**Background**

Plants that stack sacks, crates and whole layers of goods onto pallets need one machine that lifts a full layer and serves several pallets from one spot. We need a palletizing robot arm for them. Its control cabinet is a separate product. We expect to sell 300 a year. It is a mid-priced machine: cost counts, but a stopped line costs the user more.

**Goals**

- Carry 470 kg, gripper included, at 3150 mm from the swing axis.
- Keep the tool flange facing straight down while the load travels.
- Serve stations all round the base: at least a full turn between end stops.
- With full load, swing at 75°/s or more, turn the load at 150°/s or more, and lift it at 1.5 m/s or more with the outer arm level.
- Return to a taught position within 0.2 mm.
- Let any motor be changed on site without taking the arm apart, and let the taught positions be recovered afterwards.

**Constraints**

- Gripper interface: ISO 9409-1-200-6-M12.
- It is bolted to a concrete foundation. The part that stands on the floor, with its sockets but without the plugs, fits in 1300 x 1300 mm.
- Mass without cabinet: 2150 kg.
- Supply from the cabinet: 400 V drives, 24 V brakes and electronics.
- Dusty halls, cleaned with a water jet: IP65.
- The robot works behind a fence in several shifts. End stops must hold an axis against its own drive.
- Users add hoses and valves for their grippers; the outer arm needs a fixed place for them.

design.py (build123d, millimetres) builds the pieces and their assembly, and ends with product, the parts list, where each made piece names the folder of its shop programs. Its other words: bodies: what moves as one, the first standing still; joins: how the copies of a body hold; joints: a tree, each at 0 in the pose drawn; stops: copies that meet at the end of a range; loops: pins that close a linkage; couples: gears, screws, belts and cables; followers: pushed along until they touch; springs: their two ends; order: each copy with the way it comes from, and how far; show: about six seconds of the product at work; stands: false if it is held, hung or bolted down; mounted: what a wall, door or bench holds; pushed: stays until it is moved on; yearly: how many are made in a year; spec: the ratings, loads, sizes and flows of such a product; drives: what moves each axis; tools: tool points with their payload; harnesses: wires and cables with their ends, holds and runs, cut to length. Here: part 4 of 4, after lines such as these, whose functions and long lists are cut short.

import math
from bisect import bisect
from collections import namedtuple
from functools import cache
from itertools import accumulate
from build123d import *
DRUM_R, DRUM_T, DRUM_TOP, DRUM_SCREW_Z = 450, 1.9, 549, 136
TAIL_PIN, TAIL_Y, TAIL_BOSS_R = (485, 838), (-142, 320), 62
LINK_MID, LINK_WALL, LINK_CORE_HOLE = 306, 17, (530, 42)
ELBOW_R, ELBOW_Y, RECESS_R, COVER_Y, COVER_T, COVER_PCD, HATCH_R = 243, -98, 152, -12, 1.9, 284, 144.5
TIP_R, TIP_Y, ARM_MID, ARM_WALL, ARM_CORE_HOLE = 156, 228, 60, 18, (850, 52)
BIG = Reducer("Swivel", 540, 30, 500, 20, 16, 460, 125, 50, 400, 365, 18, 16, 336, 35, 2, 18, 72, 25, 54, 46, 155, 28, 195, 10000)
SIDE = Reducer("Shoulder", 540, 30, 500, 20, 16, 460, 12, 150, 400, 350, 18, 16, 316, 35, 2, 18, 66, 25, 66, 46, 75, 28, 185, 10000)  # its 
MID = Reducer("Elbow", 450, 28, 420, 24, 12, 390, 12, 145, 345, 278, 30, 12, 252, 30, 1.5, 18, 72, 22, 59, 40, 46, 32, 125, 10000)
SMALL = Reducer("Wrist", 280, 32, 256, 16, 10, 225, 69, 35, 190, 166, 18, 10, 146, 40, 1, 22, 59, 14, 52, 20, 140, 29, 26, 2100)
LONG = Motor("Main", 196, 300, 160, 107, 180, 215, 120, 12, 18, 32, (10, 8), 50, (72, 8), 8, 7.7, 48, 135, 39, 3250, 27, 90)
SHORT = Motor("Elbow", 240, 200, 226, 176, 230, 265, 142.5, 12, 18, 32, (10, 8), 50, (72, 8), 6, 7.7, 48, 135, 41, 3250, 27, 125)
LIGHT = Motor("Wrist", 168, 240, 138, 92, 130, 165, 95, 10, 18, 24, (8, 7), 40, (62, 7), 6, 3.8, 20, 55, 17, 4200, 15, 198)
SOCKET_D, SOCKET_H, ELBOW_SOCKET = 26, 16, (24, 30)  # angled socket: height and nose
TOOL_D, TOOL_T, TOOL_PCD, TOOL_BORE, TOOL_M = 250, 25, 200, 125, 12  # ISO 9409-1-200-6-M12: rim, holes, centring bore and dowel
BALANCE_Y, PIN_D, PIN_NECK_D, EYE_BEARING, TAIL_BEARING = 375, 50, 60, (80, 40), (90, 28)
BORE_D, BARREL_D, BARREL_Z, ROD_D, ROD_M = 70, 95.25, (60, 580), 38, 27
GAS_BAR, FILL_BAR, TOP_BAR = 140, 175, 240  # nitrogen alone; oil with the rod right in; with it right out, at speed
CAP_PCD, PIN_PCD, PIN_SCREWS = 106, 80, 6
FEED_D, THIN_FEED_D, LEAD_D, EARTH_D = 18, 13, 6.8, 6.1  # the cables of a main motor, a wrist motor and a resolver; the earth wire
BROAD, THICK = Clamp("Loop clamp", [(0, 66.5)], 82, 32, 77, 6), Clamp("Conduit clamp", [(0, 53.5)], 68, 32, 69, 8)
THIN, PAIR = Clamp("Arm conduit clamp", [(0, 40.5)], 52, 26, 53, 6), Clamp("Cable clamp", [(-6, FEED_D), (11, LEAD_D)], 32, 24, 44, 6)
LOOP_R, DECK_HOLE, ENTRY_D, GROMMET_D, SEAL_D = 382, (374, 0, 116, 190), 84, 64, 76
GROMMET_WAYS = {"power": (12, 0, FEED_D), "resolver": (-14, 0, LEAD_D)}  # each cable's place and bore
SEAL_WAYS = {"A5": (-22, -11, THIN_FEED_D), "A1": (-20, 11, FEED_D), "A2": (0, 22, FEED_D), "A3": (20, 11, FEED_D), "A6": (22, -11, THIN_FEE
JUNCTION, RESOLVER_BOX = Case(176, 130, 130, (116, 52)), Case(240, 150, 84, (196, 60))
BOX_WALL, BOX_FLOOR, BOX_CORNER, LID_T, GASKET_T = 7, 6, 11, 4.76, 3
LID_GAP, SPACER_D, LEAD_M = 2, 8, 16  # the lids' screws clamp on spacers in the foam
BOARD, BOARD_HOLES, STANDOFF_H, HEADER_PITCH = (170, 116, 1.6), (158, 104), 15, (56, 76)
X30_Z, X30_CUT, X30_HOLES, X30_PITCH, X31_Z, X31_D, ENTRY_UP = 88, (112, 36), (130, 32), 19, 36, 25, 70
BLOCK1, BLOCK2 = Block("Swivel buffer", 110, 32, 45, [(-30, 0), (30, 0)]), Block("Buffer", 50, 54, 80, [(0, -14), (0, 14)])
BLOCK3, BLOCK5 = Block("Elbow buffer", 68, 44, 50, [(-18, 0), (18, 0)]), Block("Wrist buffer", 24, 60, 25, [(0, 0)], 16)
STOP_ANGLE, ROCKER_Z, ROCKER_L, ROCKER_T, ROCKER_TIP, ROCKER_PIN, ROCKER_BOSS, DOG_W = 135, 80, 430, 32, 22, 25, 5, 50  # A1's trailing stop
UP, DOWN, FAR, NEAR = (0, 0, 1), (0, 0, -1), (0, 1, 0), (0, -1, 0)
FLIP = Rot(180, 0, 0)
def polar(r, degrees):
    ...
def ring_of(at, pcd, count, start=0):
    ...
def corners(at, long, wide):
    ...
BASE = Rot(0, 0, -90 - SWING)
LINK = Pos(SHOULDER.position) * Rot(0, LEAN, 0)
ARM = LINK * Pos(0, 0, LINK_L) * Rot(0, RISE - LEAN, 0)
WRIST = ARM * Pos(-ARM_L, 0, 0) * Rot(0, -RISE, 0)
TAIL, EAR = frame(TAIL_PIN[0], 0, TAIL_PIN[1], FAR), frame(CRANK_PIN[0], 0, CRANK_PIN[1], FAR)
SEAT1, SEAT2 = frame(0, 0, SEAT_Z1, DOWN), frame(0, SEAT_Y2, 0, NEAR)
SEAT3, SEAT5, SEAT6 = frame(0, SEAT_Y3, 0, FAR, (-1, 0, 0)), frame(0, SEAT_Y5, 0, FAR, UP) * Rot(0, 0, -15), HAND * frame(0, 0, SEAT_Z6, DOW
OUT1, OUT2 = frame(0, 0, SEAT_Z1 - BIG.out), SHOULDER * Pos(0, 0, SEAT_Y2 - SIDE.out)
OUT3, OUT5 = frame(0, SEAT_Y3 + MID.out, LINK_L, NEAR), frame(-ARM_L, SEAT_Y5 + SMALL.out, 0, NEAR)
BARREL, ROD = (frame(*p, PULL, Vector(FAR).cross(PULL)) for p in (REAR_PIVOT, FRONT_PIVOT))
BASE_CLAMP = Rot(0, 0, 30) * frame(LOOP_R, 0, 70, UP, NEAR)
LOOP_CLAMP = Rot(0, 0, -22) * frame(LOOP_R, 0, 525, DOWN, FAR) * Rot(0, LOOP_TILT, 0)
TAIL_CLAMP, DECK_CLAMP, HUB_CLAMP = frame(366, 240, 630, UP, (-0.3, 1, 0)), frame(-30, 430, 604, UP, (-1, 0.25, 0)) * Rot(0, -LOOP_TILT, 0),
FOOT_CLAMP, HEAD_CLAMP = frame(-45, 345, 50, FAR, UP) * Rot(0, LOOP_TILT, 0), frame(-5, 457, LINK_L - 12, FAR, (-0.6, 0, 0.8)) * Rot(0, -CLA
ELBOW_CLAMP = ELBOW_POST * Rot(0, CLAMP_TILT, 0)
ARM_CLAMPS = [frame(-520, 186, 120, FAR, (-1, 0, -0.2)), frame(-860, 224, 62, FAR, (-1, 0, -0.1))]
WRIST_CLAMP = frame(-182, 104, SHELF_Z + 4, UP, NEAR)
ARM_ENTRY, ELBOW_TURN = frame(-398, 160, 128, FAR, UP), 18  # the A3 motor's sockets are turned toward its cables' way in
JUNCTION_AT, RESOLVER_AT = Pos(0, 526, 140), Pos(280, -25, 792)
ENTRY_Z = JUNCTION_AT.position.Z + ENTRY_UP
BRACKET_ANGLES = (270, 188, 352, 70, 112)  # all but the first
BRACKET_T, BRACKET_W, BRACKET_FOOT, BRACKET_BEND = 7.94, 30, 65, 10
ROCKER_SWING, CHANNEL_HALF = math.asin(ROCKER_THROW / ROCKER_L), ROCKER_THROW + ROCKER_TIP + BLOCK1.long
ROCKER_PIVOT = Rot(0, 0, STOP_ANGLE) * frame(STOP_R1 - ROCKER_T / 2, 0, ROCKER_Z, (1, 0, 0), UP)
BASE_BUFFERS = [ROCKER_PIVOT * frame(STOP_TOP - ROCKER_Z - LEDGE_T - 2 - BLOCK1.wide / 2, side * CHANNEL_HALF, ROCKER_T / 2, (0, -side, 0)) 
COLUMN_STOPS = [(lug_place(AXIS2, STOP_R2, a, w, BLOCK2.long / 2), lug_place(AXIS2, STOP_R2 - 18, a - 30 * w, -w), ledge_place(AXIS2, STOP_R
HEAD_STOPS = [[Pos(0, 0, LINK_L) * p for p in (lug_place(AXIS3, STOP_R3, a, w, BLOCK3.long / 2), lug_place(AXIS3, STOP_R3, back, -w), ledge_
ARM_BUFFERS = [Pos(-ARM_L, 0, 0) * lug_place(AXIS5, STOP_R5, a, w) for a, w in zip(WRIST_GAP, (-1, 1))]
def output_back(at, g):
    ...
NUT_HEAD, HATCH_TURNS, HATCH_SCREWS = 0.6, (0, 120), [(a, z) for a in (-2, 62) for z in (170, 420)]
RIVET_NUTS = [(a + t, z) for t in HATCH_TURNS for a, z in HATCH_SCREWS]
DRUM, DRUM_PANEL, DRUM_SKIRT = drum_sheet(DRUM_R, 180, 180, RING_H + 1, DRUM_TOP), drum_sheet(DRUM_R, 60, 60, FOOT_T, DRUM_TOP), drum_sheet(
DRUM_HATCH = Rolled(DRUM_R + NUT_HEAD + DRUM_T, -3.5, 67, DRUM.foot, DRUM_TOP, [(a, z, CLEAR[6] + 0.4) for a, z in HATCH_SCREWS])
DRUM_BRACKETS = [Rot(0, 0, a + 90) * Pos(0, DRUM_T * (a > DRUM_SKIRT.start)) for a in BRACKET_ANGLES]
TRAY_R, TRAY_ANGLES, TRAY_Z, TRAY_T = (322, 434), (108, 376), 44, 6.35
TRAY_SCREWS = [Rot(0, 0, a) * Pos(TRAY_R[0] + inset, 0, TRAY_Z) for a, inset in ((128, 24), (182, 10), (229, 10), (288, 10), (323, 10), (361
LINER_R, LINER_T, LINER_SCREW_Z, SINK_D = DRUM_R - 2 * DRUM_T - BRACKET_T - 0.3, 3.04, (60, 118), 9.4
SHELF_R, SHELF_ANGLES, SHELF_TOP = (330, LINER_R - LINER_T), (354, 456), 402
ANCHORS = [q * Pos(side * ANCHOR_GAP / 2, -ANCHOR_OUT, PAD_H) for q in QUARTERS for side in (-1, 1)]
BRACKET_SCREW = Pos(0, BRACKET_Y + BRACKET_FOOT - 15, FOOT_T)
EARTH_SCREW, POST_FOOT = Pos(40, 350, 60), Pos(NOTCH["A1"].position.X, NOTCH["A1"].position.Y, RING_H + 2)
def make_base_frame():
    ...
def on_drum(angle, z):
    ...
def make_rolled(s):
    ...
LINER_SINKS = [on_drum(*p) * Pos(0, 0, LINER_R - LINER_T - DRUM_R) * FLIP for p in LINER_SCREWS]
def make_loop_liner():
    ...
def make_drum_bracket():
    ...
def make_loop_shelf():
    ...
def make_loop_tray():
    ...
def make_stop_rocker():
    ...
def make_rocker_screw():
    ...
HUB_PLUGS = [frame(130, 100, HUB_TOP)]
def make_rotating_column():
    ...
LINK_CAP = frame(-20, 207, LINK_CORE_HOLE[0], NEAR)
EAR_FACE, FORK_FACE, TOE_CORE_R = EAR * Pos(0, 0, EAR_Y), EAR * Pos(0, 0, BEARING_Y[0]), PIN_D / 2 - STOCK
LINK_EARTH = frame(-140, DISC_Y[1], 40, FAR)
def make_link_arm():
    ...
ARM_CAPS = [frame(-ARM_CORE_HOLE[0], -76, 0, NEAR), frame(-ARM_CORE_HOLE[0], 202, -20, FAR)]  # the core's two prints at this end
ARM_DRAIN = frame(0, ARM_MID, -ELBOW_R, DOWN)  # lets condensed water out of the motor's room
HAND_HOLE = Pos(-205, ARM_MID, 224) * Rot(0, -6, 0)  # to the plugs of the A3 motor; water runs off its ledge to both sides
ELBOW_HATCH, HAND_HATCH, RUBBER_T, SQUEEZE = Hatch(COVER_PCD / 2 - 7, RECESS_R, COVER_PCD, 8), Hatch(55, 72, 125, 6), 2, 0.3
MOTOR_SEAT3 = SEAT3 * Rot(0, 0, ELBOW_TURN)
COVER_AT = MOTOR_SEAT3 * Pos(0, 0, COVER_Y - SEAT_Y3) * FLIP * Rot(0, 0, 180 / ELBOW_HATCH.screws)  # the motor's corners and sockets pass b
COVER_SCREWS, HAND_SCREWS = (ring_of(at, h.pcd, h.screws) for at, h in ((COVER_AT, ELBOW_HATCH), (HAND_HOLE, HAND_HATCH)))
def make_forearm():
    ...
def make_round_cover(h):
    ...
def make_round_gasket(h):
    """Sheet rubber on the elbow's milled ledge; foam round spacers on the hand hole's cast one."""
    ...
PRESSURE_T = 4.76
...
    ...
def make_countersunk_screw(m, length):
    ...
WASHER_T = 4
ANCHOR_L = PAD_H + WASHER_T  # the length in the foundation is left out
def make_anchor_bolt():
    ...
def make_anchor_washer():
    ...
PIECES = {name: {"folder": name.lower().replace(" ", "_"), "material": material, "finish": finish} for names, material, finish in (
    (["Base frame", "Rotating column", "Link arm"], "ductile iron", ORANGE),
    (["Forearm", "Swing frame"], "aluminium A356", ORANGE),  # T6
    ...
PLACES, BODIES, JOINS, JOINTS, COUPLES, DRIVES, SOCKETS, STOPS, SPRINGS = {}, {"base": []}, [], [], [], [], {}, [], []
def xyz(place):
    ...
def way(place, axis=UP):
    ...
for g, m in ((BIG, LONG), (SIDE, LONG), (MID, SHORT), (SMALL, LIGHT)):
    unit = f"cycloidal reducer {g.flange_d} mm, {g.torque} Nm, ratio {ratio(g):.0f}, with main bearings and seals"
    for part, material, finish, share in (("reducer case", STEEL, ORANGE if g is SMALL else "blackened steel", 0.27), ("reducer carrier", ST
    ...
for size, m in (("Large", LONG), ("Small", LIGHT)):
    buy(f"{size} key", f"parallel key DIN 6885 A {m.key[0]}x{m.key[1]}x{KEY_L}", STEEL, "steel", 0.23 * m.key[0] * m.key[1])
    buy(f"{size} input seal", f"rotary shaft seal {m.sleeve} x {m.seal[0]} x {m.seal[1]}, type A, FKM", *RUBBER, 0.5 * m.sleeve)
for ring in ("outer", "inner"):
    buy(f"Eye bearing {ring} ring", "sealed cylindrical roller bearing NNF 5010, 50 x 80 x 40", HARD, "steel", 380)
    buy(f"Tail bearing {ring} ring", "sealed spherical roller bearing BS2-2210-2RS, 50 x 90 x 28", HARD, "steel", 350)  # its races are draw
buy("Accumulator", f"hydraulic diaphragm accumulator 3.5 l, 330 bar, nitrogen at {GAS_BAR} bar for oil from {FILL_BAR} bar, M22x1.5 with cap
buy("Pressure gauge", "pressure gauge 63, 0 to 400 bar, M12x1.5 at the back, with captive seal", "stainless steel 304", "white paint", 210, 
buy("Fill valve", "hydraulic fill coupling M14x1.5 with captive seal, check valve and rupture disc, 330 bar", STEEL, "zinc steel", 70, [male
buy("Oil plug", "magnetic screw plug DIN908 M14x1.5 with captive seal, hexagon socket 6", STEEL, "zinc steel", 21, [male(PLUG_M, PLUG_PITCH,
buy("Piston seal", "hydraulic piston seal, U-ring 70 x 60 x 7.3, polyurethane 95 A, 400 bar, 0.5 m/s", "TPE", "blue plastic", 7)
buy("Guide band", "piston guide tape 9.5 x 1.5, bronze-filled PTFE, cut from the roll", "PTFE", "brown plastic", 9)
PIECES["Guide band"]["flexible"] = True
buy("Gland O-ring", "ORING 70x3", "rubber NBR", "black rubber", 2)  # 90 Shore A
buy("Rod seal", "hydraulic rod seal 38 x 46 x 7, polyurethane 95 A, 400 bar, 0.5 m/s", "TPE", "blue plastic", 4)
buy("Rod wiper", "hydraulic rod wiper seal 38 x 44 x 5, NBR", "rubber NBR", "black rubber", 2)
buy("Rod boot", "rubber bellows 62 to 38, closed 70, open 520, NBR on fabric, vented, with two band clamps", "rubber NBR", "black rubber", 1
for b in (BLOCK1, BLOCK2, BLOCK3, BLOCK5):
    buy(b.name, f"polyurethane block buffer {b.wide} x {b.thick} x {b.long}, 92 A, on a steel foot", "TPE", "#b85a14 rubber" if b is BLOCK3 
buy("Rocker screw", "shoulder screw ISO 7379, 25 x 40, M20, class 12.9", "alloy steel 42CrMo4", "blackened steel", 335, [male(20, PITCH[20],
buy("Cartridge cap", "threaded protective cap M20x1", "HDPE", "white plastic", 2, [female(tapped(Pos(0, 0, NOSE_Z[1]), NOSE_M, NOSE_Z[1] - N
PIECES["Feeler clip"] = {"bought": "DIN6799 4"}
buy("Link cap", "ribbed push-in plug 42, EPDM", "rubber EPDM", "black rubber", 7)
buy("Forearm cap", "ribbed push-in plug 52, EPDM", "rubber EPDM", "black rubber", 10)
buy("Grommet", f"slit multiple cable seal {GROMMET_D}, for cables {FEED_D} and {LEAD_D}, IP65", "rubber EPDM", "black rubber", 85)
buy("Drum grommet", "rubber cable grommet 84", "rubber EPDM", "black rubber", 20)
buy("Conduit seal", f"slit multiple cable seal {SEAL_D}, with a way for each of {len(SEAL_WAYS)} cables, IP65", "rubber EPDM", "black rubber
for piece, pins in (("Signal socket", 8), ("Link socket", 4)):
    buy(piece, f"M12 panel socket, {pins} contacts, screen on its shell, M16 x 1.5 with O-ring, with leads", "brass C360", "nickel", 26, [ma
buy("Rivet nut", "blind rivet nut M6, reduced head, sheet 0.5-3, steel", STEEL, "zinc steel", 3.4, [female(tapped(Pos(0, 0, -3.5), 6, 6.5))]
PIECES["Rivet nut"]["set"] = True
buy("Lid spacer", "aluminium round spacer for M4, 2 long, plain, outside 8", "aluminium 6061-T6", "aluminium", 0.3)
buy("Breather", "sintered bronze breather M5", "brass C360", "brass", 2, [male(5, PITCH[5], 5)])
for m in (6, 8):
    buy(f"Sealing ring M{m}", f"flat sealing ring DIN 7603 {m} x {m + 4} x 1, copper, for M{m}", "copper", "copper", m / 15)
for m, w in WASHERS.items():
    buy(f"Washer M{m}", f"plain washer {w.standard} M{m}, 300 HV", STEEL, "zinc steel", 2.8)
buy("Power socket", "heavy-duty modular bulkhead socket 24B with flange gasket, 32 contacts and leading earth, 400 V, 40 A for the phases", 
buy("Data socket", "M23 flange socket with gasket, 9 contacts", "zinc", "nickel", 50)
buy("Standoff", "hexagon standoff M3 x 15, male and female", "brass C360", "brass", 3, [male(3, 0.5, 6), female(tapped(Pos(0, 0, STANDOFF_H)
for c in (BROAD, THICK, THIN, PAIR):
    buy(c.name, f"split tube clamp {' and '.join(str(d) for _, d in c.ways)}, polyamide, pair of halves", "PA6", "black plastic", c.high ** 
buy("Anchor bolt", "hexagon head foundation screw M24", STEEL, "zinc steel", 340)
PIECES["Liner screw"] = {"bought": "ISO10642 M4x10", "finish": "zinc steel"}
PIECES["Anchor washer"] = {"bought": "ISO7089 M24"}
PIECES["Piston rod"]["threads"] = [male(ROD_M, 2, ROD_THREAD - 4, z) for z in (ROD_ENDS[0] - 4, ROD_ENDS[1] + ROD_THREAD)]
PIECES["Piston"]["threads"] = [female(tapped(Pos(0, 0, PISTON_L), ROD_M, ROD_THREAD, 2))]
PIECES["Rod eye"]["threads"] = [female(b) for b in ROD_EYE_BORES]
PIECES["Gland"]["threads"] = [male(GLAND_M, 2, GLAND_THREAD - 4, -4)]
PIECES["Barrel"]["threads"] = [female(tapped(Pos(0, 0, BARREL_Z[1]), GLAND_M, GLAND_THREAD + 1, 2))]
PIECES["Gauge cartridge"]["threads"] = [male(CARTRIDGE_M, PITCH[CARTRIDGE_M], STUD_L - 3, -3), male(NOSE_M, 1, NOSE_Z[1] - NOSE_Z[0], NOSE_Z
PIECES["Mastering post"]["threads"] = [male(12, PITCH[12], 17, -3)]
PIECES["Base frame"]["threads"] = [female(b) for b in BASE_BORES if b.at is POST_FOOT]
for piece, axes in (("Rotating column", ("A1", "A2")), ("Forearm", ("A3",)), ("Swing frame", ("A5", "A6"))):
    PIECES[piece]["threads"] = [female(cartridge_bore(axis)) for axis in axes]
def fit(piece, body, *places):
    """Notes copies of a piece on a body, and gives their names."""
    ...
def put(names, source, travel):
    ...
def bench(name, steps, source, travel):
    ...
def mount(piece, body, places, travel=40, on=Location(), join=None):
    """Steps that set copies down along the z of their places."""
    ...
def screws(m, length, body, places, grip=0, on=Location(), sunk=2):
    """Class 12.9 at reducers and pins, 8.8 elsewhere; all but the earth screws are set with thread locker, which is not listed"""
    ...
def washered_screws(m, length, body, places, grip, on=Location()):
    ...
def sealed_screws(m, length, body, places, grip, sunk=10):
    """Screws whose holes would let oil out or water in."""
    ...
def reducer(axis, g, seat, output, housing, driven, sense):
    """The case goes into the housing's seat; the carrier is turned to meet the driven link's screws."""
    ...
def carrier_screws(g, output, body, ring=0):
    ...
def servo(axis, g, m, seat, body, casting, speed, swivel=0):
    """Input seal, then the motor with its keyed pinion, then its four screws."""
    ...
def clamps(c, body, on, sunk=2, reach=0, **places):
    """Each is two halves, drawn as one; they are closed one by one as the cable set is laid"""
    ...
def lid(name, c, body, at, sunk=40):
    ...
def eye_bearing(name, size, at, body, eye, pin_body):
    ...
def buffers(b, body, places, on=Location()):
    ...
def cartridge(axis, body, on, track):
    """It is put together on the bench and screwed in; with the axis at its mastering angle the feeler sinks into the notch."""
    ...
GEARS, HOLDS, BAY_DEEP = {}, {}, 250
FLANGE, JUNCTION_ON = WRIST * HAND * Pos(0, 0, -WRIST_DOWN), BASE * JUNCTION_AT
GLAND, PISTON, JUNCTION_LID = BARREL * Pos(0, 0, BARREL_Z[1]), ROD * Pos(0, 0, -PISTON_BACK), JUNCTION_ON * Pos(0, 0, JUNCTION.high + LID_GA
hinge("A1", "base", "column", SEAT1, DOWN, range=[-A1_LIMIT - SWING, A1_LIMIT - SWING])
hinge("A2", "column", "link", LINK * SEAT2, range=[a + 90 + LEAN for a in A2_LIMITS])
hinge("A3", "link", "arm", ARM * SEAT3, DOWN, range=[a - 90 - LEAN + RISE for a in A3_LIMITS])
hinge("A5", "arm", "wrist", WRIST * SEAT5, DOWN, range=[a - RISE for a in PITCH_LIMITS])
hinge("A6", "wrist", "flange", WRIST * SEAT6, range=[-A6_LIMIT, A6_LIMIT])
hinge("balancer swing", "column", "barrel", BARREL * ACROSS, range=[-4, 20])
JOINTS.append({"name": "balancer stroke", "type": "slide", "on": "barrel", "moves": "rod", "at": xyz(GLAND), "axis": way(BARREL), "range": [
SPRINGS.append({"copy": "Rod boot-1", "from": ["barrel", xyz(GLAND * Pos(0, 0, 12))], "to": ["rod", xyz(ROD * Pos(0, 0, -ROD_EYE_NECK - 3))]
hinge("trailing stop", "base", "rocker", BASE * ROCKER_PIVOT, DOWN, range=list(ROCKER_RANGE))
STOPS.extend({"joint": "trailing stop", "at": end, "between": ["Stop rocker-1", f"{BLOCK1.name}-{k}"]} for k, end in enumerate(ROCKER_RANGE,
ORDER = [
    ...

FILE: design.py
    *buffers(BLOCK1, "base", BASE_BUFFERS, BASE), *mount("Stop rocker", "rocker", [ROCKER_PIVOT * Rot(0, 0, math.degrees(ROCKER_SWING))], 40, BASE),
    *mount("Rocker screw", "base", [ROCKER_PIVOT * Pos(0, 0, ROCKER_T + 0.2)], 70, BASE),
    *mount("Drum bracket", "base", DRUM_BRACKETS, 130, BASE), *screws(8, 20, "base", [b * BRACKET_SCREW for b in DRUM_BRACKETS], BRACKET_T, BASE),
    *mount("Loop tray", "base", [Pos(0, 0, TRAY_Z)], 120, BASE), *washered_screws(6, 16, "base", TRAY_SCREWS, TRAY_T, BASE), *screws(8, 12, "base", [EARTH_SCREW], 1.5, BASE),
    *bench("loop liner", [{"put": fit("Loop liner", "base", BASE)}, *mount("Loop shelf", "base", [Pos(0, 0, SHELF_TOP - TRAY_T)], 160, BASE, ("Loop liner-1", "weld"))], UP, 420),
    *mount("Liner screw", "base", [p * Pos(0, 0, 1.12 * 4 - SINK_D / 2) for p in LINER_SINKS], 12, BASE), *mount("Drum skirt", "base", [BASE], 130),
    *bench("drum panel", [{"put": fit("Drum panel", "base", BASE)}, *mount("Rivet nut", "base", [on_drum(*p) for p in RIVET_NUTS[2:6]], 20, BASE, ("Drum panel-1", "stake"))], UP, 130),
    *mount("Drum grommet", "base", [on_drum(90, ENTRY_Z)], 16, BASE, ("Drum panel-1", "press")),
    *screws(8, 12, "base", [on_drum(a, DRUM_SCREW_Z) for a in BRACKET_ANGLES[3:]], 0, BASE), *mount("Mastering post", "base", [POST_FOOT], 25, BASE),
    # A1: the column takes its reducer on the bench, is lowered onto the pedestal's spigot by its eyebolts, and is screwed on through the stand
    *bench("column", [{"put": fit("Rotating column", "column", Location())}, *reducer("A1", BIG, SEAT1, BASE * OUT1, "column", "base", 1)], UP, 150),
    *carrier_screws(BIG, BASE * OUT1, "base"),
    *({"put": fit(piece, "base", BASE * p * Pos(0, 0, z)), "path": [[0, 0, ANCHOR_L + 10], [*xyz(BASE * p)[:2], 0]]} for piece, z in (("Anchor washer", 0), ("Anchor bolt", WASHER_T)) for p in ANCHORS),
    *servo("A1", BIG, LONG, SEAT1, "column", "Rotating column-1", 84), *mount("Oil plug", "column", HUB_PLUGS, 16),
    # Resolver box and buffers on the column
    *bench("resolver box", [{"put": fit("Resolver box", "column", RESOLVER_AT)}, *mount("Signal socket", "column", LEAD_SOCKETS[:5], 15, RESOLVER_AT), *mount("Link socket", "column", LEAD_SOCKETS[5:], 15, RESOLVER_AT)], UP, BAY_DEEP),
    *sealed_screws(6, 16, "column", corners(RESOLVER_AT, *RESOLVER_BOX.feet), BOX_FLOOR, BAY_DEEP),
    *mount("Standoff", "column", STANDOFFS, BAY_DEEP, RESOLVER_AT), *mount("Resolver board", "column", [RESOLVER_AT * Pos(0, 0, STANDOFFS[0].position.Z + STANDOFF_H)], BAY_DEEP),
    *screws(3, 8, "column", STANDOFFS, STANDOFF_H + BOARD[2], RESOLVER_AT, BAY_DEEP), *buffers(BLOCK2, "column", [f[0] for f in COLUMN_STOPS]),
    # A2 and the link arm
    *bench("link arm", [{"put": fit("Link arm", "link", LINK)}, *reducer("A2", SIDE, LINK * SEAT2, OUT2, "link", "column", -1)], FAR, 150), *carrier_screws(SIDE, OUT2, "column"),
    *servo("A2", SIDE, LONG, OUT2, "column", "Rotating column-1", 78),
    *buffers(BLOCK3, "link", [f[0] for f in HEAD_STOPS], LINK), *mount("Link cap", "link", [LINK_CAP], 20, LINK, ("Link arm-1", "press")),
    # A3 and the forearm
    *bench("forearm", [{"put": fit("Forearm", "arm", ARM)}, *reducer("A3", MID, ARM * SEAT3, LINK * OUT3, "arm", "link", 1)], NEAR, 200), *carrier_screws(MID, LINK * OUT3, "link"),
    *servo("A3", MID, SHORT, ARM * MOTOR_SEAT3, "arm", "Forearm-1", 82),
    *mount("Forearm cap", "arm", ARM_CAPS, 20, ARM, ("Forearm-1", "press")), *mount("Grommet", "arm", [ARM_ENTRY], 30, ARM, ("Forearm-1", "press")),
    *buffers(BLOCK5, "arm", ARM_BUFFERS, ARM), *mount("Breather", "arm", [ARM_DRAIN], 10, ARM),
    # The wrist is built on the bench
    *bench("wrist", [{"put": fit("Swing frame", "wrist", WRIST)}, *reducer("A5", SMALL, WRIST * SEAT5, ARM * OUT5, "wrist", "arm", 1),
                     *reducer("A6", SMALL, WRIST * SEAT6, FLANGE * Pos(0, 0, TOOL_T), "wrist", "flange", 1),
                     *put(fit("Tool flange", "flange", FLANGE), DOWN, 40), *screws(SMALL.out_m, 30, "flange", TOOL_SCREWS, 0, FLANGE)], NEAR, 240),
    *mount("Pressure ring", "arm", [output_back(OUT5, SMALL)], 40, ARM), *carrier_screws(SMALL, ARM * OUT5, "arm", PRESSURE_T),
    *servo("A5", SMALL, LIGHT, WRIST * SEAT5, "wrist", "Swing frame-1", 150, 50), *servo("A6", SMALL, LIGHT, WRIST * SEAT6, "wrist", "Swing frame-1", 177, 30),
    *mount("Oil plug", "wrist", HAND_PLUGS, 16, WRIST), *mount("Oil plug", "flange", [TOOL_DRAIN], 16, FLANGE),
    *cartridge("A1", "column", Location(), "Mastering post-1"), *cartridge("A2", "column", Location(), "Link arm-1"), *cartridge("A3", "arm", ARM, "Link arm-1"),
    *cartridge("A5", "wrist", WRIST, "Forearm-1"), *cartridge("A6", "wrist", WRIST, "Tool flange-1"),
    # Junction box and cable set, while the drum is still open
    *bench("junction box", [{"put": fit("Junction box", "base", JUNCTION_ON)}, *mount("Conduit seal", "base", [ENTRY], 20, JUNCTION_ON, ("Junction box-1", "press"))], way(BASE, FAR), 120),
    *sealed_screws(6, 16, "base", corners(JUNCTION_ON, *JUNCTION.feet), BOX_FLOOR, JUNCTION.high), *screws(6, 12, "base", [BOX_EARTH], 1.5, JUNCTION_ON, JUNCTION.high),
    *mount("Power socket", "base", [X30], 30, JUNCTION_ON), *screws(4, 12, "base", X30_SCREWS, 4, JUNCTION_ON),
    *mount("Data socket", "base", [X31], 30, JUNCTION_ON), *screws(3, 8, "base", X31_SCREWS, 3, JUNCTION_ON), *screws(8, 12, "link", [LINK_EARTH], 1.5, LINK),
    *clamps(BROAD, "base", BASE, 100, base=BASE_CLAMP), *clamps(BROAD, "column", Location(), reach=100, loop=LOOP_CLAMP), *clamps(PAIR, "column", Location(), BAY_DEEP, hub=HUB_CLAMP),
    *clamps(THICK, "column", Location(), tail=TAIL_CLAMP, deck=DECK_CLAMP), *clamps(THICK, "link", LINK, foot=FOOT_CLAMP, head=HEAD_CLAMP),
    *clamps(THICK, "arm", ARM, elbow=ELBOW_CLAMP), *clamps(THIN, "arm", ARM, middle=ARM_CLAMPS[0], tip=ARM_CLAMPS[1]), *clamps(THIN, "wrist", WRIST, wrist=WRIST_CLAMP),
    # The counterbalance is built on the bench, pinned on without pressure, then filled; the threads of piston, gland and rod eye are set with locker, which is not listed
    {"group": "counterbalance", "steps": [
        {"put": fit("Barrel", "barrel", BARREL)}, *mount("Manifold", "barrel", [BARREL], 90, join=("Barrel-1", "weld")), *({**s, "from": way(BARREL, DOWN)} for s in mount("Rear eye", "barrel", [BARREL], 20, join=("Barrel-1", "weld"))),
        *bench("piston", [{"put": fit("Piston", "rod", PISTON)}, *mount("Piston seal", "rod", [PISTON * Pos(0, 0, PISTON_RING[1])], 30), {"put": fit("Guide band", "rod", PISTON), "in_place": "wound"}, *mount("Piston rod", "rod", [ROD])], way(BARREL), 520),
        *bench("gland", [{"put": fit("Gland", "barrel", GLAND)}, *mount("Gland O-ring", "barrel", [GLAND * Pos(0, 0, sum(GLAND_RING[1:]) / 2) * FLIP], 12),
                         *mount("Rod seal", "barrel", [GLAND * Pos(0, 0, ROD_SEAL[2])], 30), *({**s, "from": way(BARREL)} for s in mount("Rod wiper", "barrel", [GLAND * Pos(0, 0, ROD_WIPER[1]) * FLIP], 12))], way(BARREL), 220),
        *mount("Rod boot", "barrel", [GLAND * Pos(0, 0, 12)], 160, join=("Gland-1", "press")), *mount("Rod eye", "rod", [ROD * Rot(0, 0, 180)]),
        *mount("Tail spacer", "column", [TAIL * Pos(0, 0, TAIL_Y[1])], 110), *eye_bearing("Tail", TAIL_BEARING, BARREL, "barrel", "Rear eye-1", "column"),
        *eye_bearing("Eye", EYE_BEARING, ROD * Rot(0, 0, 180), "rod", "Rod eye-1", "link"),
        *mount("Accumulator", "barrel", FLASK_PORTS, 20, BARREL), *mount("Pressure gauge", "barrel", [GAUGE_PORT], 20, BARREL),
        *mount("Fill valve", "barrel", END_PORTS[:1], 20, BARREL), *mount("Oil plug", "barrel", END_PORTS[1:], 20, BARREL), *mount("Breather", "barrel", [VENT], 10, BARREL)]},
    {"put": ["@counterbalance"], "path": [[0, 6, 0], way(BARREL, (0, 0, -140))]},
    *mount("Crank pin", "link", [LINK * EAR_FACE], 190), *screws(8, 25, "link", ring_of(EAR_FACE, PIN_PCD, PIN_SCREWS), 10, LINK),
    *mount("Tail pin", "column", [TAIL], 610), *mount("Pin cap", "column", [TAIL * Pos(0, 0, TAIL_Y[0]) * FLIP]), *screws(16, 40, "column", [TAIL * Pos(0, 0, TAIL_Y[0]) * FLIP], 9),
    *mount("Eye cap", "barrel", [BARREL * CAP_AT]), *screws(6, 16, "barrel", ring_of(CAP_AT, CAP_PCD, 4, 45), 6, BARREL),
    # Lids, drum and covers
    *lid("Junction", JUNCTION, "base", JUNCTION_ON), *lid("Resolver", RESOLVER_BOX, "column", RESOLVER_AT, BAY_DEEP),
    *bench("drum", [{"put": fit("Drum", "base", BASE)}, *mount("Rivet nut", "base", [on_drum(*p) for p in RIVET_NUTS[:2] + RIVET_NUTS[6:]], 20, BASE, ("Drum-1", "stake"))],
           way(BASE * on_drum(DRUM.start + DRUM.angle / 2, 0)), 460),
    *screws(8, 12, "base", [on_drum(a, DRUM_SCREW_Z) for a in BRACKET_ANGLES[:3]], 0, BASE),
    *(step for t in HATCH_TURNS for step in put(fit("Drum hatch", "base", BASE * Rot(0, 0, t)), way(BASE * on_drum(t + DRUM_HATCH.start + DRUM_HATCH.angle / 2, 0)), 60)),
    *screws(6, 12, "base", [on_drum(*p) for p in RIVET_NUTS], NUT_HEAD + DRUM_T, BASE),
    *mount("Elbow gasket", "arm", [COVER_AT], 120, ARM), *mount("Elbow cover", "arm", [COVER_AT * Pos(0, 0, RUBBER_T - SQUEEZE)], 120, ARM), *screws(4, 12, "arm", COVER_SCREWS, RUBBER_T - SQUEEZE + COVER_T, ARM),
    *mount("Hand hole gasket", "arm", [HAND_HOLE], 40, ARM), *mount("Lid spacer", "arm", HAND_SCREWS, 20, ARM), *mount("Hand hole cover", "arm", [HAND_HOLE * Pos(0, 0, LID_GAP)], 40, ARM),
    *screws(4, 12, "arm", HAND_SCREWS, LID_GAP + COVER_T, ARM),
]


# ---------------------------------------------------------------- cable set
# All supplies come from the cabinet, which is left out; its stop circuit cuts the amplifiers and drops the brakes.
#   Motors: 400 V, one servo amplifier each, by the power socket and a 6-core cable: A1, A2, A3 27 A (peak 77), A5, A6 15 A (41); their back-EMF at top speed is 350 V or less.
#   Earth: from the power socket's leading contact to junction box, lid, base frame and link arm.
#   Brakes: 24 V, 1.5 A each, from the amplifiers' brake outputs, on two cores of the same cables.
#   Resolver board: 24 V, 0.3 A and RS-485 by the data socket; its converters give 3.3 V and 15 V.
#   Resolvers and winding sensors: 7 V at 8 kHz from the board's amplifiers, read at J1 to J5 through an M12 socket and an 8-core cable each.
DUTY = 0.85  # no axis asks standstill torque at rest, and at a cycle's mean speed a winding reaches its limit on this share of that current; the cores bear it with all five cables in one conduit
FEEDS = {axis: (round(DUTY * m.amps), *((4, 13) if m is LIGHT else (10, FEED_D))) for axis, m in (("A1", LONG), ("A2", LONG), ("A3", SHORT), ("A5", LIGHT), ("A6", LIGHT))}  # amps, mm2, cable diameter
POWER_CORES = [("U", "black"), ("V", "brown"), ("PE", "green-yellow"), ("BRAKE_P", "red 1.5 mm2"), ("BRAKE_N", "blue 1.5 mm2"), ("W", "grey")]
SIGNAL_CORES = [("EXC_P", "white"), ("EXC_N", "brown"), ("SIN{}", "green"), ("MID", "yellow"), ("COS{}", "grey"), ("MID", "pink"), ("TEMP{}", "blue"), ("GND", "red")]
LINK_CORES = [("+24V", "brown", 0.3), ("GND", "blue", 0.3), ("BUS_A", "white", 0.05), ("BUS_B", "black", 0.05)]


def led(on, *points):
    return [xyz(on * Pos(*p)) for p in points]


def breakout(on, at, along):
    return {"at": xyz(on * Pos(*at)), "along": way(on, along)}


def plug(axis, k):
    name, mouth = SOCKETS[axis][k]
    return {"on": name, "by": "M40 6" if "power" in name else ("M23 6", "M23 8")[k], "at": xyz(mouth), "out": way(mouth), "keyed": f"{axis} label and coded insert"}


def box_socket(k):
    return (f"Signal socket-{k}", 8) if k < 6 else ("Link socket-1", 4)


def box_plug(k):
    (name, pins), mouth = box_socket(k), RESOLVER_AT * LEAD_SOCKETS[k - 1] * Pos(0, 0, SOCKET_H)
    return {"on": name, "by": f"M12 {pins}", "at": xyz(mouth), "out": way(mouth), "keyed": "axis label"}


def socket_leads(k, cores, mm2):
    """Inside the resolver box, from a socket to its header on the board."""
    back = RESOLVER_AT * LEAD_SOCKETS[k - 1] * Pos(0, 0, -9)
    return {"name": f"Socket leads {k}", "after": "Resolver board-1", "runs": [[f"S{k}", 45 if k % 2 else 125, f"J{k}"]],
            "ends": {f"S{k}": {"on": box_socket(k)[0], "by": "lead", "at": xyz(back), "out": way(back, DOWN), "pitch": 1.5}, f"J{k}": {"board": "Resolver board-1", "ref": f"J{k}", "keyed": "axis label"}},
            "wires": [[net, f"S{k}.{pin}", f"J{k}.{pin}", f"{mm2} mm2 {colour} flex", amps] for net, pin, _, colour, amps in cores]}


def gripped(by, place):
    return {"by": by, "at": xyz(place), "along": way(place)}


def module(x, pins):
    """The back of one module of the power socket."""
    return {"on": "Junction box-1", "drawn": "Power socket-1", "by": f"heavy-duty {pins}", "at": xyz(JUNCTION_ON * X30 * Pos(x, 0, -15)), "out": way(BASE, NEAR), "amps": 40, "fitted_in_place": True, "keyed": "numbered slot"}


def power_cable(axis):
    (phase, mm2, d), amps = FEEDS[axis], {"PE": 0, "BRAKE_P": 1.5, "BRAKE_N": 1.5}
    return {"kind": f"6x{mm2} screened robot cable", "d": d, "from": f"X30 {axis}", "to": f"{axis} power",
            "cores": [[net if net == "PE" else f"{axis}_{net}", str(pin), str(pin), colour, amps.get(net, phase)] for pin, (net, colour) in enumerate(POWER_CORES, 1)]}


def signal_cable(k, axis):
    return {"kind": "8x0.25 screened robot cable", "d": LEAD_D, "from": f"X{k + 1}", "to": f"{axis} resolver",
            "cores": [[net.format(axis[1]), str(pin), str(pin), colour, 0.05] for pin, (net, colour) in enumerate(SIGNAL_CORES, 1)]}


def conduit(bore, *via):
    return {"via": list(via), "cover": f"conduit {bore}"}


COLUMN = Location()
A1_LOOP = [(*polar(LOOP_R + 20, a), z) for a, z in ((-35, 105), (-80, 100), (-122, 100), (-156, 125), (-178, 280), (-154, 440), (-110, 460), (-62, 450))]  # it rolls along the drum
ENTRY_LENGTHS = [(121, 200), (112, 198), (112, 187), (112, 175), (121, 175), (135, 205), (120, 185)]  # inside and outside the junction box
LINK_CABLE = {"kind": "4x0.5 screened robot cable", "d": LEAD_D, "from": "X31", "to": "X6", "cores": [[net, str(pin), str(pin), colour, amps] for pin, (net, colour, amps) in enumerate(LINK_CORES, 1)]}
HARNESSES = [
    {"name": "Cable set", "after": f"{THIN.name}-3",
     "ends": {**{f"X30 {axis}": module(k * X30_PITCH, 6) for k, axis in enumerate(list(SEAL_WAYS)[:5], -2)}, "X30 PE": module(6 - X30_CUT[0] / 2, 1),
              "X31": {"on": "Junction box-1", "drawn": "Data socket-1", "by": "M23 9", "at": xyz(JUNCTION_ON * X31 * Pos(0, 0, -12)), "out": way(BASE, NEAR), "fitted_in_place": True},
              "box earth": {"on": "Junction box-1", "by": "ring M6", "at": xyz(JUNCTION_ON * BOX_EARTH), "out": way(BASE, (-1, 0, 0)), "row": list(UP), "mm2": 16},  # a lug for two wires
              "lid earth": {"on": "Junction lid-1", "by": "ring M4", "at": xyz(JUNCTION_LID * LID_EARTH), "out": way(BASE, FAR), "row": list(DOWN)},
              "earth": {"on": "Base frame-1", "by": "ring M8", "at": xyz(BASE * EARTH_SCREW), "out": way(BASE, (-1, 0, 0)), "row": list(UP), "mm2": 16},  # a lug for two wires
              "link earth": {"on": "Link arm-1", "by": "ring M8", "at": xyz(LINK * LINK_EARTH), "out": way(LINK, UP), "row": list(FAR)},
              **{f"{axis} power": plug(axis, 0) for axis in FEEDS}, **{f"{axis} resolver": plug(axis, 1) for axis in list(FEEDS)[1:]}, **{f"X{k}": box_plug(k) for k in range(2, 7)}},
     "holds": {**HOLDS, **{f"{name} entry": gripped("Conduit seal-1", JUNCTION_ON * ENTRY * Pos(x, y, -4)) for name, (x, y, _) in SEAL_WAYS.items()},
               **{f"{kind} seal": gripped("Grommet-1", ARM * ARM_ENTRY * Pos(x, y, -8)) for kind, (x, y, _) in GROMMET_WAYS.items()},
               "drum": breakout(BASE, (90, 322, ENTRY_Z - 8), (0.87, -0.45, -0.2)), "bay": breakout(COLUMN, (374, 25, 585), (0, 0.65, 0.75)),
               "fork": breakout(ARM * ELBOW_CLAMP, (55, 0, THICK.high / 2), (1, 0, 0))},
     "runs": [*([name if name == "X31" else f"X30 {name}", inside, f"{name} entry", outside, "earth" if name == "PE" else "drum"] for name, (inside, outside) in zip(SEAL_WAYS, ENTRY_LENGTHS)),
              ["X30 PE", 110, *led(JUNCTION_ON, (-60, 20, 75), (-68, 2, 42)), "box earth"], ["box earth", 190, *led(JUNCTION_ON, (-66, -35, 60), (-62, 25, 105)), "lid earth"],
              ["drum", 290, *led(BASE, (0, 320, 170), (-45, 335, 100)), "earth"],
              conduit(50, "drum", 306, *led(BASE, (230, 275, 150)), "base"),
              conduit(50, "base", 2660, *led(COLUMN, *A1_LOOP), "loop"),
              conduit(50, "loop", 189, "bay"),
              ["bay", 320, *led(COLUMN, (355, 80, 670), (270, 25, 728)), "A1 power"],
              ["X6", 355, *led(COLUMN, (362, 145, 810), (370, 100, 690)), "bay"],
              ["bay", 535, *led(COLUMN, (320, 125, 700), (160, 148, 790)), "hub"],
              ["X2", 240, *led(COLUMN, (160, 145, 845), (80, 134, 812)), "hub lead"],
              *([hold, length, *led(COLUMN, (-95, y, 870), (-115, 60, 990), (-200, -30, z)), f"A2 {kind}"] for hold, kind, y, z, length in (("hub", "power", 140, 1026, 540), ("hub lead", "resolver", 120, 1068, 550))),
              {"via": ["bay", 250, "tail"], "cover": "ties"}, *([f"X{k}", length, *led(COLUMN, (x, 142, 810), (x + 40, 125, 715), (378, 175, 672)), "tail"] for k, x, length in ((3, 272, 350), (4, 300, 330), (5, 328, 320))),
              conduit(40, "tail", 484, *led(COLUMN, (305, 345, 625), (180, 388, 615)), "deck"),
              conduit(40, "deck", 840, *led(COLUMN, (-260, 520, 710), (-480, 530, 820), (-570, 450, 960)), "foot"),
              conduit(40, "foot", 1280, *led(LINK, (-20, 380, 400), (30, 400, 800), (52, 436, 1050), (52, 446, 1140)), "head"),
              ["foot", 270, *led(LINK, (-95, 345, 160)), "link earth"],
              conduit(40, "head", 840, *led(LINK, (-40, 610, 1290), (-120, 720, 1320), (-200, 650, 1380), (-235, 440, 1410)), "elbow"),
              ["elbow", 55, "fork"],
              *(["fork", outside, f"{kind} seal", inside, f"A3 {kind}"] for kind, outside, inside in (("power", 111, 255), ("resolver", 125, 275))),
              conduit(30, "fork", 180, "middle"), conduit(30, "middle", 352, "tip"),
              conduit(30, "tip", 680, *led(WRIST, (60, 310, 10), (-80, 355, -20), (-178, 260, -32)), "wrist"),
              *(["wrist", length, *led(WRIST, (-184, 30, -5), (-178, -70, 50)), f"A5 {kind}"] for kind, length in (("power", 360), ("resolver", 330))),
              ["wrist", 141, "A6 power"], ["wrist", 120, "A6 resolver"]],
     "wires": [["PE", a, b, f"{mm2} mm2 green-yellow flex"] for a, b, mm2 in (("X30 PE.1", "box earth.1", 10), ("box earth.1", "lid earth.1", 4), ("X30 PE.1", "earth.1", 10), ("earth.1", "link earth.1", 6))],
     "cables": [*map(power_cable, FEEDS), *(signal_cable(k, axis) for k, axis in enumerate(FEEDS) if k), LINK_CABLE]},
    {"name": "A1 resolver lead", "after": f"{THIN.name}-3", "ends": {"X1": box_plug(1), "A1 resolver": plug("A1", 1)},
     "runs": [["X1", 430, *led(COLUMN, (232, 140, 815), (250, 95, 770), (262, 20, 755), (235, -27, 732)), "A1 resolver"]], "cables": [signal_cable(0, "A1")]},
    *(socket_leads(k + 1, signal_cable(k, axis)["cores"], 0.25) for k, axis in enumerate(FEEDS)), socket_leads(6, LINK_CABLE["cores"], 0.5),
]


def reach_to(a1, a2, a3, a6, seconds):
    return {"move": {"A1": a1, "A2": a2, "A3": a3, "A5": -a2 - a3, "A6": a6}, "seconds": seconds}


def copies(piece, shape):
    return [place * shape for place in PLACES[piece]]


if __name__ == "__main__":
    assembly = Compound(children=[
        *copies("Base frame", make_base_frame()),  # Base frame
        *copies("Drum bracket", make_drum_bracket()),  # Drum bracket
        *copies("Drum", make_rolled(DRUM)),  # Drum

        *copies("Drum panel", make_rolled(DRUM_PANEL)),  # Drum panel
        *copies("Rotating column", make_rotating_column()),  # Rotating column
        *copies("Swivel pinion", make_pinion(BIG, LONG)),  # Swivel pinion
        *copies("Resolver box", make_box(RESOLVER_BOX)),  # Resolver box
        *copies("Resolver board", make_resolver_board()),  # Resolver board
        *copies("Gauge cartridge", make_gauge_cartridge()),  # Gauge cartridge
        *copies("Link arm", make_link_arm()),  # Link arm
        *copies("Shoulder pinion", make_pinion(SIDE, LONG)),  # Shoulder pinion
        *copies("Forearm", make_forearm()),  # Forearm
        *copies("Elbow pinion", make_pinion(MID, SHORT)),  # Elbow pinion
        *copies("Swing frame", make_swing_frame()),  # Swing frame
        *copies("Tool flange", make_tool_flange()),  # Tool flange
        *copies("Wrist pinion", make_pinion(SMALL, LIGHT)),  # Wrist pinion
        *copies("Rear eye", make_rear_eye()),  # Rear eye
        *copies("Barrel", make_barrel()),  # Barrel
        *copies("Manifold", make_manifold()),  # Manifold
        *copies("Piston", make_piston()),  # Piston
        *copies("Piston rod", make_piston_rod()),  # Piston rod
        *copies("Gland", make_gland()),  # Gland
        *copies("Rod eye", make_rod_eye()),  # Rod eye
        *copies("Tail spacer", make_tail_spacer()),  # Tail spacer
        *copies("Crank pin", make_crank_pin()),  # Crank pin
        *copies("Tail pin", make_tail_pin()),  # Tail pin
        *copies("Pin cap", make_pin_cap()),  # Pin cap
        *copies("Eye cap", make_eye_cap()),  # Eye cap
        *copies("Junction box", make_box(JUNCTION)),  # Junction box
        *copies("Junction gasket", make_gasket(JUNCTION)),  # Junction gasket
        *copies("Junction lid", make_lid(JUNCTION)),  # Junction lid
        *copies("Resolver gasket", make_gasket(RESOLVER_BOX)),  # Resolver gasket
        *copies("Resolver lid", make_lid(RESOLVER_BOX)),  # Resolver lid
        *copies("Drum hatch", make_rolled(DRUM_HATCH)),  # Drum hatch
        *copies("Elbow cover", make_round_cover(ELBOW_HATCH)),  # Elbow cover
        *copies("Elbow gasket", make_round_gasket(ELBOW_HATCH)),  # Elbow gasket
        *copies("Hand hole cover", make_round_cover(HAND_HATCH)),  # Hand hole cover
        *copies("Hand hole gasket", make_round_gasket(HAND_HATCH)),  # Hand hole gasket
        *copies("Drum skirt", make_rolled(DRUM_SKIRT)),  # Drum skirt
        *copies("Loop tray", make_loop_tray()),  # Loop tray
        *copies("Loop liner", make_loop_liner()),  # Loop liner
        *copies("Loop shelf", make_loop_shelf()),  # Loop shelf
        *copies("Liner screw", make_countersunk_screw(4, 10)),  # Liner screw
        *copies("Stop rocker", make_stop_rocker()),  # Stop rocker
        *copies("Pressure ring", make_pressure_ring()),  # Pressure ring
        *copies("Mastering post", make_mastering_post()),  # Mastering post
        *copies("Feeler pin", make_feeler_pin()),  # Feeler pin
        *copies("Feeler spring", make_feeler_spring()),  # Feeler spring
        *copies("Feeler clip", make_feeler_clip()),  # Feeler clip
        *copies("Cartridge cap", make_cartridge_cap()),  # Cartridge cap
        *copies("Rocker screw", make_rocker_screw()),  # Rocker screw
        *copies("Loop clamp", make_clamp(BROAD)),  # Loop clamp
        *copies("Conduit clamp", make_clamp(THICK)),  # Conduit clamp
        *copies("Rivet nut", make_rivet_nut()),  # Rivet nut
        *copies("Drum grommet", make_grommet(ENTRY_D, [(0, 0, ENTRY_D - 6)], 8)),  # Drum grommet
        *copies("Swivel reducer case", make_reducer_case(BIG)),  # Swivel reducer case
        *copies("Swivel reducer carrier", make_reducer_carrier(BIG)),  # Swivel reducer carrier
        *copies("Swivel bearing outer ring", make_main_bearing(BIG, True)),  # Swivel bearing outer ring
        *copies("Swivel bearing inner ring", make_main_bearing(BIG, False)),  # Swivel bearing inner ring
        *copies("Swivel output seal", make_lip_seal(BIG.carrier_d, BIG.carrier_d + 16, 10)),  # Swivel output seal
        *copies("Swivel case O-ring", make_quad_ring(BIG.body_d - 4.8, 3)),  # Swivel case O-ring
        *copies("Swivel carrier O-ring", make_quad_ring(BIG.pocket_d - 1.2, 3)),  # Swivel carrier O-ring
        *copies("Swivel crankshaft", make_crankshaft(BIG)),  # Swivel crankshaft
        *copies("Swivel cycloid disc", make_cycloid_disc(BIG)),  # Swivel cycloid disc
        *copies("Oil plug", make_oil_plug()),  # Oil plug
        *copies("Anchor washer", make_anchor_washer()),  # Anchor washer
        *copies("Anchor bolt", make_anchor_bolt()),  # Anchor bolt
        *copies("Main stator", make_stator(LONG)),  # Main stator
        *copies("Main rotor", make_rotor(LONG)),  # Main rotor
        *copies("Main motor socket", make_straight_socket()),  # Main motor socket
        *copies("Main motor power socket", make_straight_socket(40)),  # Main motor power socket
        *copies("Main motor case", make_motor_case(LONG)),  # Main motor case
        *copies("Main brake", make_brake(LONG)),  # Main brake
        *copies("Main resolver", make_resolver()),  # Main resolver
        *copies("Main rotor bearing outer ring", make_bearing_ring(*journal(LONG), 16, True)),  # Main rotor bearing outer ring
        *copies("Main rotor bearing inner ring", make_bearing_ring(*journal(LONG), 16, False)),  # Main rotor bearing inner ring
        *copies("Large key", make_key(LONG)),  # Large key
        *copies("Sealing ring M8", make_sealing_ring(8)),  # Sealing ring M8
        *copies("Large input seal", make_lip_seal(LONG.sleeve, *LONG.seal)),  # Large input seal
        *copies("Sealing ring M6", make_sealing_ring(6)),  # Sealing ring M6
        *copies("Washer M6", make_washer(WASHERS[6])),  # Washer M6
        *copies("Washer M12", make_washer(WASHERS[12])),  # Washer M12
        *copies("Standoff", make_standoff()),  # Standoff
        *copies("Cable clamp", make_clamp(PAIR)),  # Cable clamp
        *copies("Buffer", make_buffer(BLOCK2)),  # Buffer
        *copies("Swivel buffer", make_buffer(BLOCK1)),  # Swivel buffer
        *copies("Elbow buffer", make_buffer(BLOCK3)),  # Elbow buffer
        *copies("Wrist buffer", make_buffer(BLOCK5)),  # Wrist buffer
        *copies("Shoulder reducer case", make_reducer_case(SIDE)),  # Shoulder reducer case
        *copies("Shoulder reducer carrier", make_reducer_carrier(SIDE)),  # Shoulder reducer carrier
        *copies("Shoulder bearing outer ring", make_main_bearing(SIDE, True)),  # Shoulder bearing outer ring
        *copies("Shoulder bearing inner ring", make_main_bearing(SIDE, False)),  # Shoulder bearing inner ring
        *copies("Shoulder output seal", make_lip_seal(SIDE.carrier_d, SIDE.carrier_d + 16, 10)),  # Shoulder output seal
        *copies("Shoulder case O-ring", make_quad_ring(SIDE.body_d - 4.8, 3)),  # Shoulder case O-ring
        *copies("Shoulder carrier O-ring", make_quad_ring(SIDE.pocket_d - 1.2, 3)),  # Shoulder carrier O-ring
        *copies("Shoulder crankshaft", make_crankshaft(SIDE)),  # Shoulder crankshaft
        *copies("Shoulder cycloid disc", make_cycloid_disc(SIDE)),  # Shoulder cycloid disc
        *copies("Link cap", make_core_cap(LINK_CORE_HOLE[1])),  # Link cap
        *copies("Elbow reducer case", make_reducer_case(MID)),  # Elbow reducer case
        *copies("Elbow reducer carrier", make_reducer_carrier(MID)),  # Elbow reducer carrier
        *copies("Elbow bearing outer ring", make_main_bearing(MID, True)),  # Elbow bearing outer ring
        *copies("Elbow bearing inner ring", make_main_bearing(MID, False)),  # Elbow bearing inner ring
        *copies("Elbow output seal", make_lip_seal(MID.carrier_d, MID.carrier_d + 16, 10)),  # Elbow output seal
        *copies("Elbow case O-ring", make_quad_ring(MID.body_d - 4.8, 3)),  # Elbow case O-ring
        *copies("Elbow carrier O-ring", make_quad_ring(MID.pocket_d - 1.2, 3)),  # Elbow carrier O-ring
        *copies("Elbow crankshaft", make_crankshaft(MID)),  # Elbow crankshaft
        *copies("Elbow cycloid disc", make_cycloid_disc(MID)),  # Elbow cycloid disc
        *copies("Elbow stator", make_stator(SHORT)),  # Elbow stator
        *copies("Elbow rotor", make_rotor(SHORT)),  # Elbow rotor
        *copies("Elbow motor socket", make_straight_socket()),  # Elbow motor socket
        *copies("Elbow motor power socket", make_straight_socket(40)),  # Elbow motor power socket
        *copies("Elbow motor case", make_motor_case(SHORT)),  # Elbow motor case
        *copies("Elbow brake", make_brake(SHORT)),  # Elbow brake
        *copies("Elbow resolver", make_resolver()),  # Elbow resolver
        *copies("Elbow rotor bearing outer ring", make_bearing_ring(*journal(SHORT), 16, True)),  # Elbow rotor bearing outer ring
        *copies("Elbow rotor bearing inner ring", make_bearing_ring(*journal(SHORT), 16, False)),  # Elbow rotor bearing inner ring
        *copies("Forearm cap", make_core_cap(ARM_CORE_HOLE[1])),  # Forearm cap
        *copies("Grommet", make_grommet(GROMMET_D, GROMMET_WAYS.values(), 20, 2.4)),  # Grommet
        *copies("Wrist reducer case", make_reducer_case(SMALL)),  # Wrist reducer case
        *copies("Wrist reducer carrier", make_reducer_carrier(SMALL)),  # Wrist reducer carrier
        *copies("Wrist bearing outer ring", make_main_bearing(SMALL, True)),  # Wrist bearing outer ring
        *copies("Wrist bearing inner ring", make_main_bearing(SMALL, False)),  # Wrist bearing inner ring
        *copies("Wrist output seal", make_lip_seal(SMALL.carrier_d, SMALL.carrier_d + 16, 10)),  # Wrist output seal
        *copies("Wrist case O-ring", make_quad_ring(SMALL.body_d - 4.8, 3)),  # Wrist case O-ring
        *copies("Wrist carrier O-ring", make_quad_ring(SMALL.pocket_d - 1.2, 3)),  # Wrist carrier O-ring
        *copies("Wrist crankshaft", make_crankshaft(SMALL)),  # Wrist crankshaft
        *copies("Wrist cycloid disc", make_cycloid_disc(SMALL)),  # Wrist cycloid disc
        *copies("Arm conduit clamp", make_clamp(THIN)),  # Arm conduit clamp
        *copies("Wrist stator", make_stator(LIGHT)),  # Wrist stator
        *copies("Wrist rotor", make_rotor(LIGHT)),  # Wrist rotor
        *copies("Wrist motor socket", make_angled_socket()),  # Wrist motor socket
        *copies("Wrist motor case", make_motor_case(LIGHT)),  # Wrist motor case
        *copies("Wrist brake", make_brake(LIGHT)),  # Wrist brake
        *copies("Wrist resolver", make_resolver()),  # Wrist resolver
        *copies("Wrist rotor bearing outer ring", make_bearing_ring(*journal(LIGHT), 16, True)),  # Wrist rotor bearing outer ring
        *copies("Wrist rotor bearing inner ring", make_bearing_ring(*journal(LIGHT), 16, False)),  # Wrist rotor bearing inner ring
        *copies("Small key", make_key(LIGHT)),  # Small key
        *copies("Small input seal", make_lip_seal(LIGHT.sleeve, *LIGHT.seal)),  # Small input seal
        *copies("Piston seal", make_piston_seal()),  # Piston seal
        *copies("Guide band", make_guide_band()),  # Guide band
        *copies("Gland O-ring", make_o_ring(70, 3)),  # Gland O-ring
        *copies("Rod wiper", make_lip_seal(ROD_D, ROD_D + 6, 5)),  # Rod wiper
        *copies("Rod seal", make_lip_seal(ROD_D, ROD_D + 8, 7)),  # Rod seal
        *copies("Rod boot", make_rod_boot()),  # Rod boot
        *copies("Eye bearing outer ring", make_bearing_ring(PIN_D, *EYE_BEARING, True)),  # Eye bearing outer ring
        *copies("Eye bearing inner ring", make_bearing_ring(PIN_D, *EYE_BEARING, False)),  # Eye bearing inner ring
        *copies("Tail bearing outer ring", make_bearing_ring(PIN_D, *TAIL_BEARING, True)),  # Tail bearing outer ring
        *copies("Tail bearing inner ring", make_bearing_ring(PIN_D, *TAIL_BEARING, False)),  # Tail bearing inner ring
        *copies("Accumulator", make_accumulator()),  # Accumulator
        *copies("Pressure gauge", make_gauge()),  # Pressure gauge
        *copies("Fill valve", make_fill_valve()),  # Fill valve
        *copies("Breather", make_breather()),  # Breather
        *copies("Conduit seal", make_grommet(SEAL_D, SEAL_WAYS.values(), 12, 1.6)),  # Conduit seal
        *copies("Lid spacer", make_lid_spacer()),  # Lid spacer
        *copies("Power socket", make_power_socket()),  # Power socket
        *copies("Data socket", make_data_socket()),  # Data socket
        *copies("Signal socket", make_signal_socket()),  # Signal socket
        *copies("Link socket", make_signal_socket()),  # Link socket
        *copies("Screw M3x8", make_screw(3, 8)),  # Screw M3x8
        *copies("Screw M4x6", make_screw(4, 6)),  # Screw M4x6
        *copies("Screw M4x12", make_screw(4, 12)),  # Screw M4x12
        *copies("Screw M4x16", make_screw(4, 16)),  # Screw M4x16
        *copies("Screw M6x12", make_screw(6, 12)),  # Screw M6x12
        *copies("Screw M6x16", make_screw(6, 16)),  # Screw M6x16
        *copies("Screw M6x40", make_screw(6, 40)),  # Screw M6x40
        *copies("Screw M6x60", make_screw(6, 60)),  # Screw M6x60
        *copies("Screw M6x120", make_screw(6, 120)),  # Screw M6x120
        *copies("Screw M6x130", make_screw(6, 130)),  # Screw M6x130
        *copies("Screw M8x12", make_screw(8, 12)),  # Screw M8x12
        *copies("Screw M8x20", make_screw(8, 20)),  # Screw M8x20
        *copies("Screw M8x25", make_screw(8, 25)),  # Screw M8x25
        *copies("Screw M8x80", make_screw(8, 80)),  # Screw M8x80
        *copies("Screw M6x90", make_screw(6, 90)),  # Screw M6x90
        *copies("Screw M8x150", make_screw(8, 150)),  # Screw M8x150
        *copies("Screw M10x30", make_screw(10, 30)),  # Screw M10x30
        *copies("Screw M10x35", make_screw(10, 35)),  # Screw M10x35
        *copies("Screw M10x60", make_screw(10, 60)),  # Screw M10x60
        *copies("Screw M10x55", make_screw(10, 55)),  # Screw M10x55
        *copies("Screw M12x35", make_screw(12, 35)),  # Screw M12x35
        *copies("Screw M12x40", make_screw(12, 40)),  # Screw M12x40
        *copies("Screw M12x45", make_screw(12, 45)),  # Screw M12x45
        *copies("Screw M12x55", make_screw(12, 55)),  # Screw M12x55
        *copies("Screw M16x40", make_screw(16, 40)),  # Screw M16x40
        *copies("Screw M16x55", make_screw(16, 55)),  # Screw M16x55
    ])

product = {
    "name": "Five-axis palletizing robot, 470 kg",
    "yearly": 300,
    "pieces": PIECES,
    "bodies": BODIES,
    "joins": JOINS,
    "joints": JOINTS,
    "couples": COUPLES,
    "stops": STOPS,
    "springs": SPRINGS,
    "followers": [{"joint": "trailing stop", "between": ["Stop rocker-1", "Rotating column-1"], "pushed": True}],
    "loops": [{"between": ["rod", "link"], "at": xyz(ROD), "axis": list(FAR)}],
    "drives": DRIVES,
    "tools": [{"on": "Tool flange-1", "at": xyz(FLANGE), "payload_kg": 470}],
    "harnesses": HARNESSES,
    "order": ORDER,
    "show": [reach_to(0, 72, -12, 0, 1.4), reach_to(0, 38, -18, 0, 0.8), reach_to(110, 38, -18, 180, 1.5), reach_to(110, 88, -48, 180, 1), reach_to(110, 30, -15, 180, 0.9), reach_to(0, 0, 0, 0, 1.5)],
    "stands": False,  # it is bolted to a foundation and works behind a fence
    "mounted": ["Base frame-1", *(f"Anchor bolt-{k + 1}" for k in range(len(ANCHORS)))],
    "spec": {"grams": 2150000, "volts": 400, "ip": 65, "mates": [["Tool flange-1", f"PCD {TOOL_PCD}"]],
             "loads": [{"on": "Tool flange-1", "newtons": 4610, "way": list(DOWN), "at": xyz(FLANGE)}, {"in": "Barrel-1", "bar": TOP_BAR},
                       {"on": "Tail pin-1", "newtons": round(TOP_BAR * math.pi * (BORE_D ** 2 - ROD_D ** 2) / 40, -3), "way": way(BARREL), "at": xyz(BARREL)}]},
}
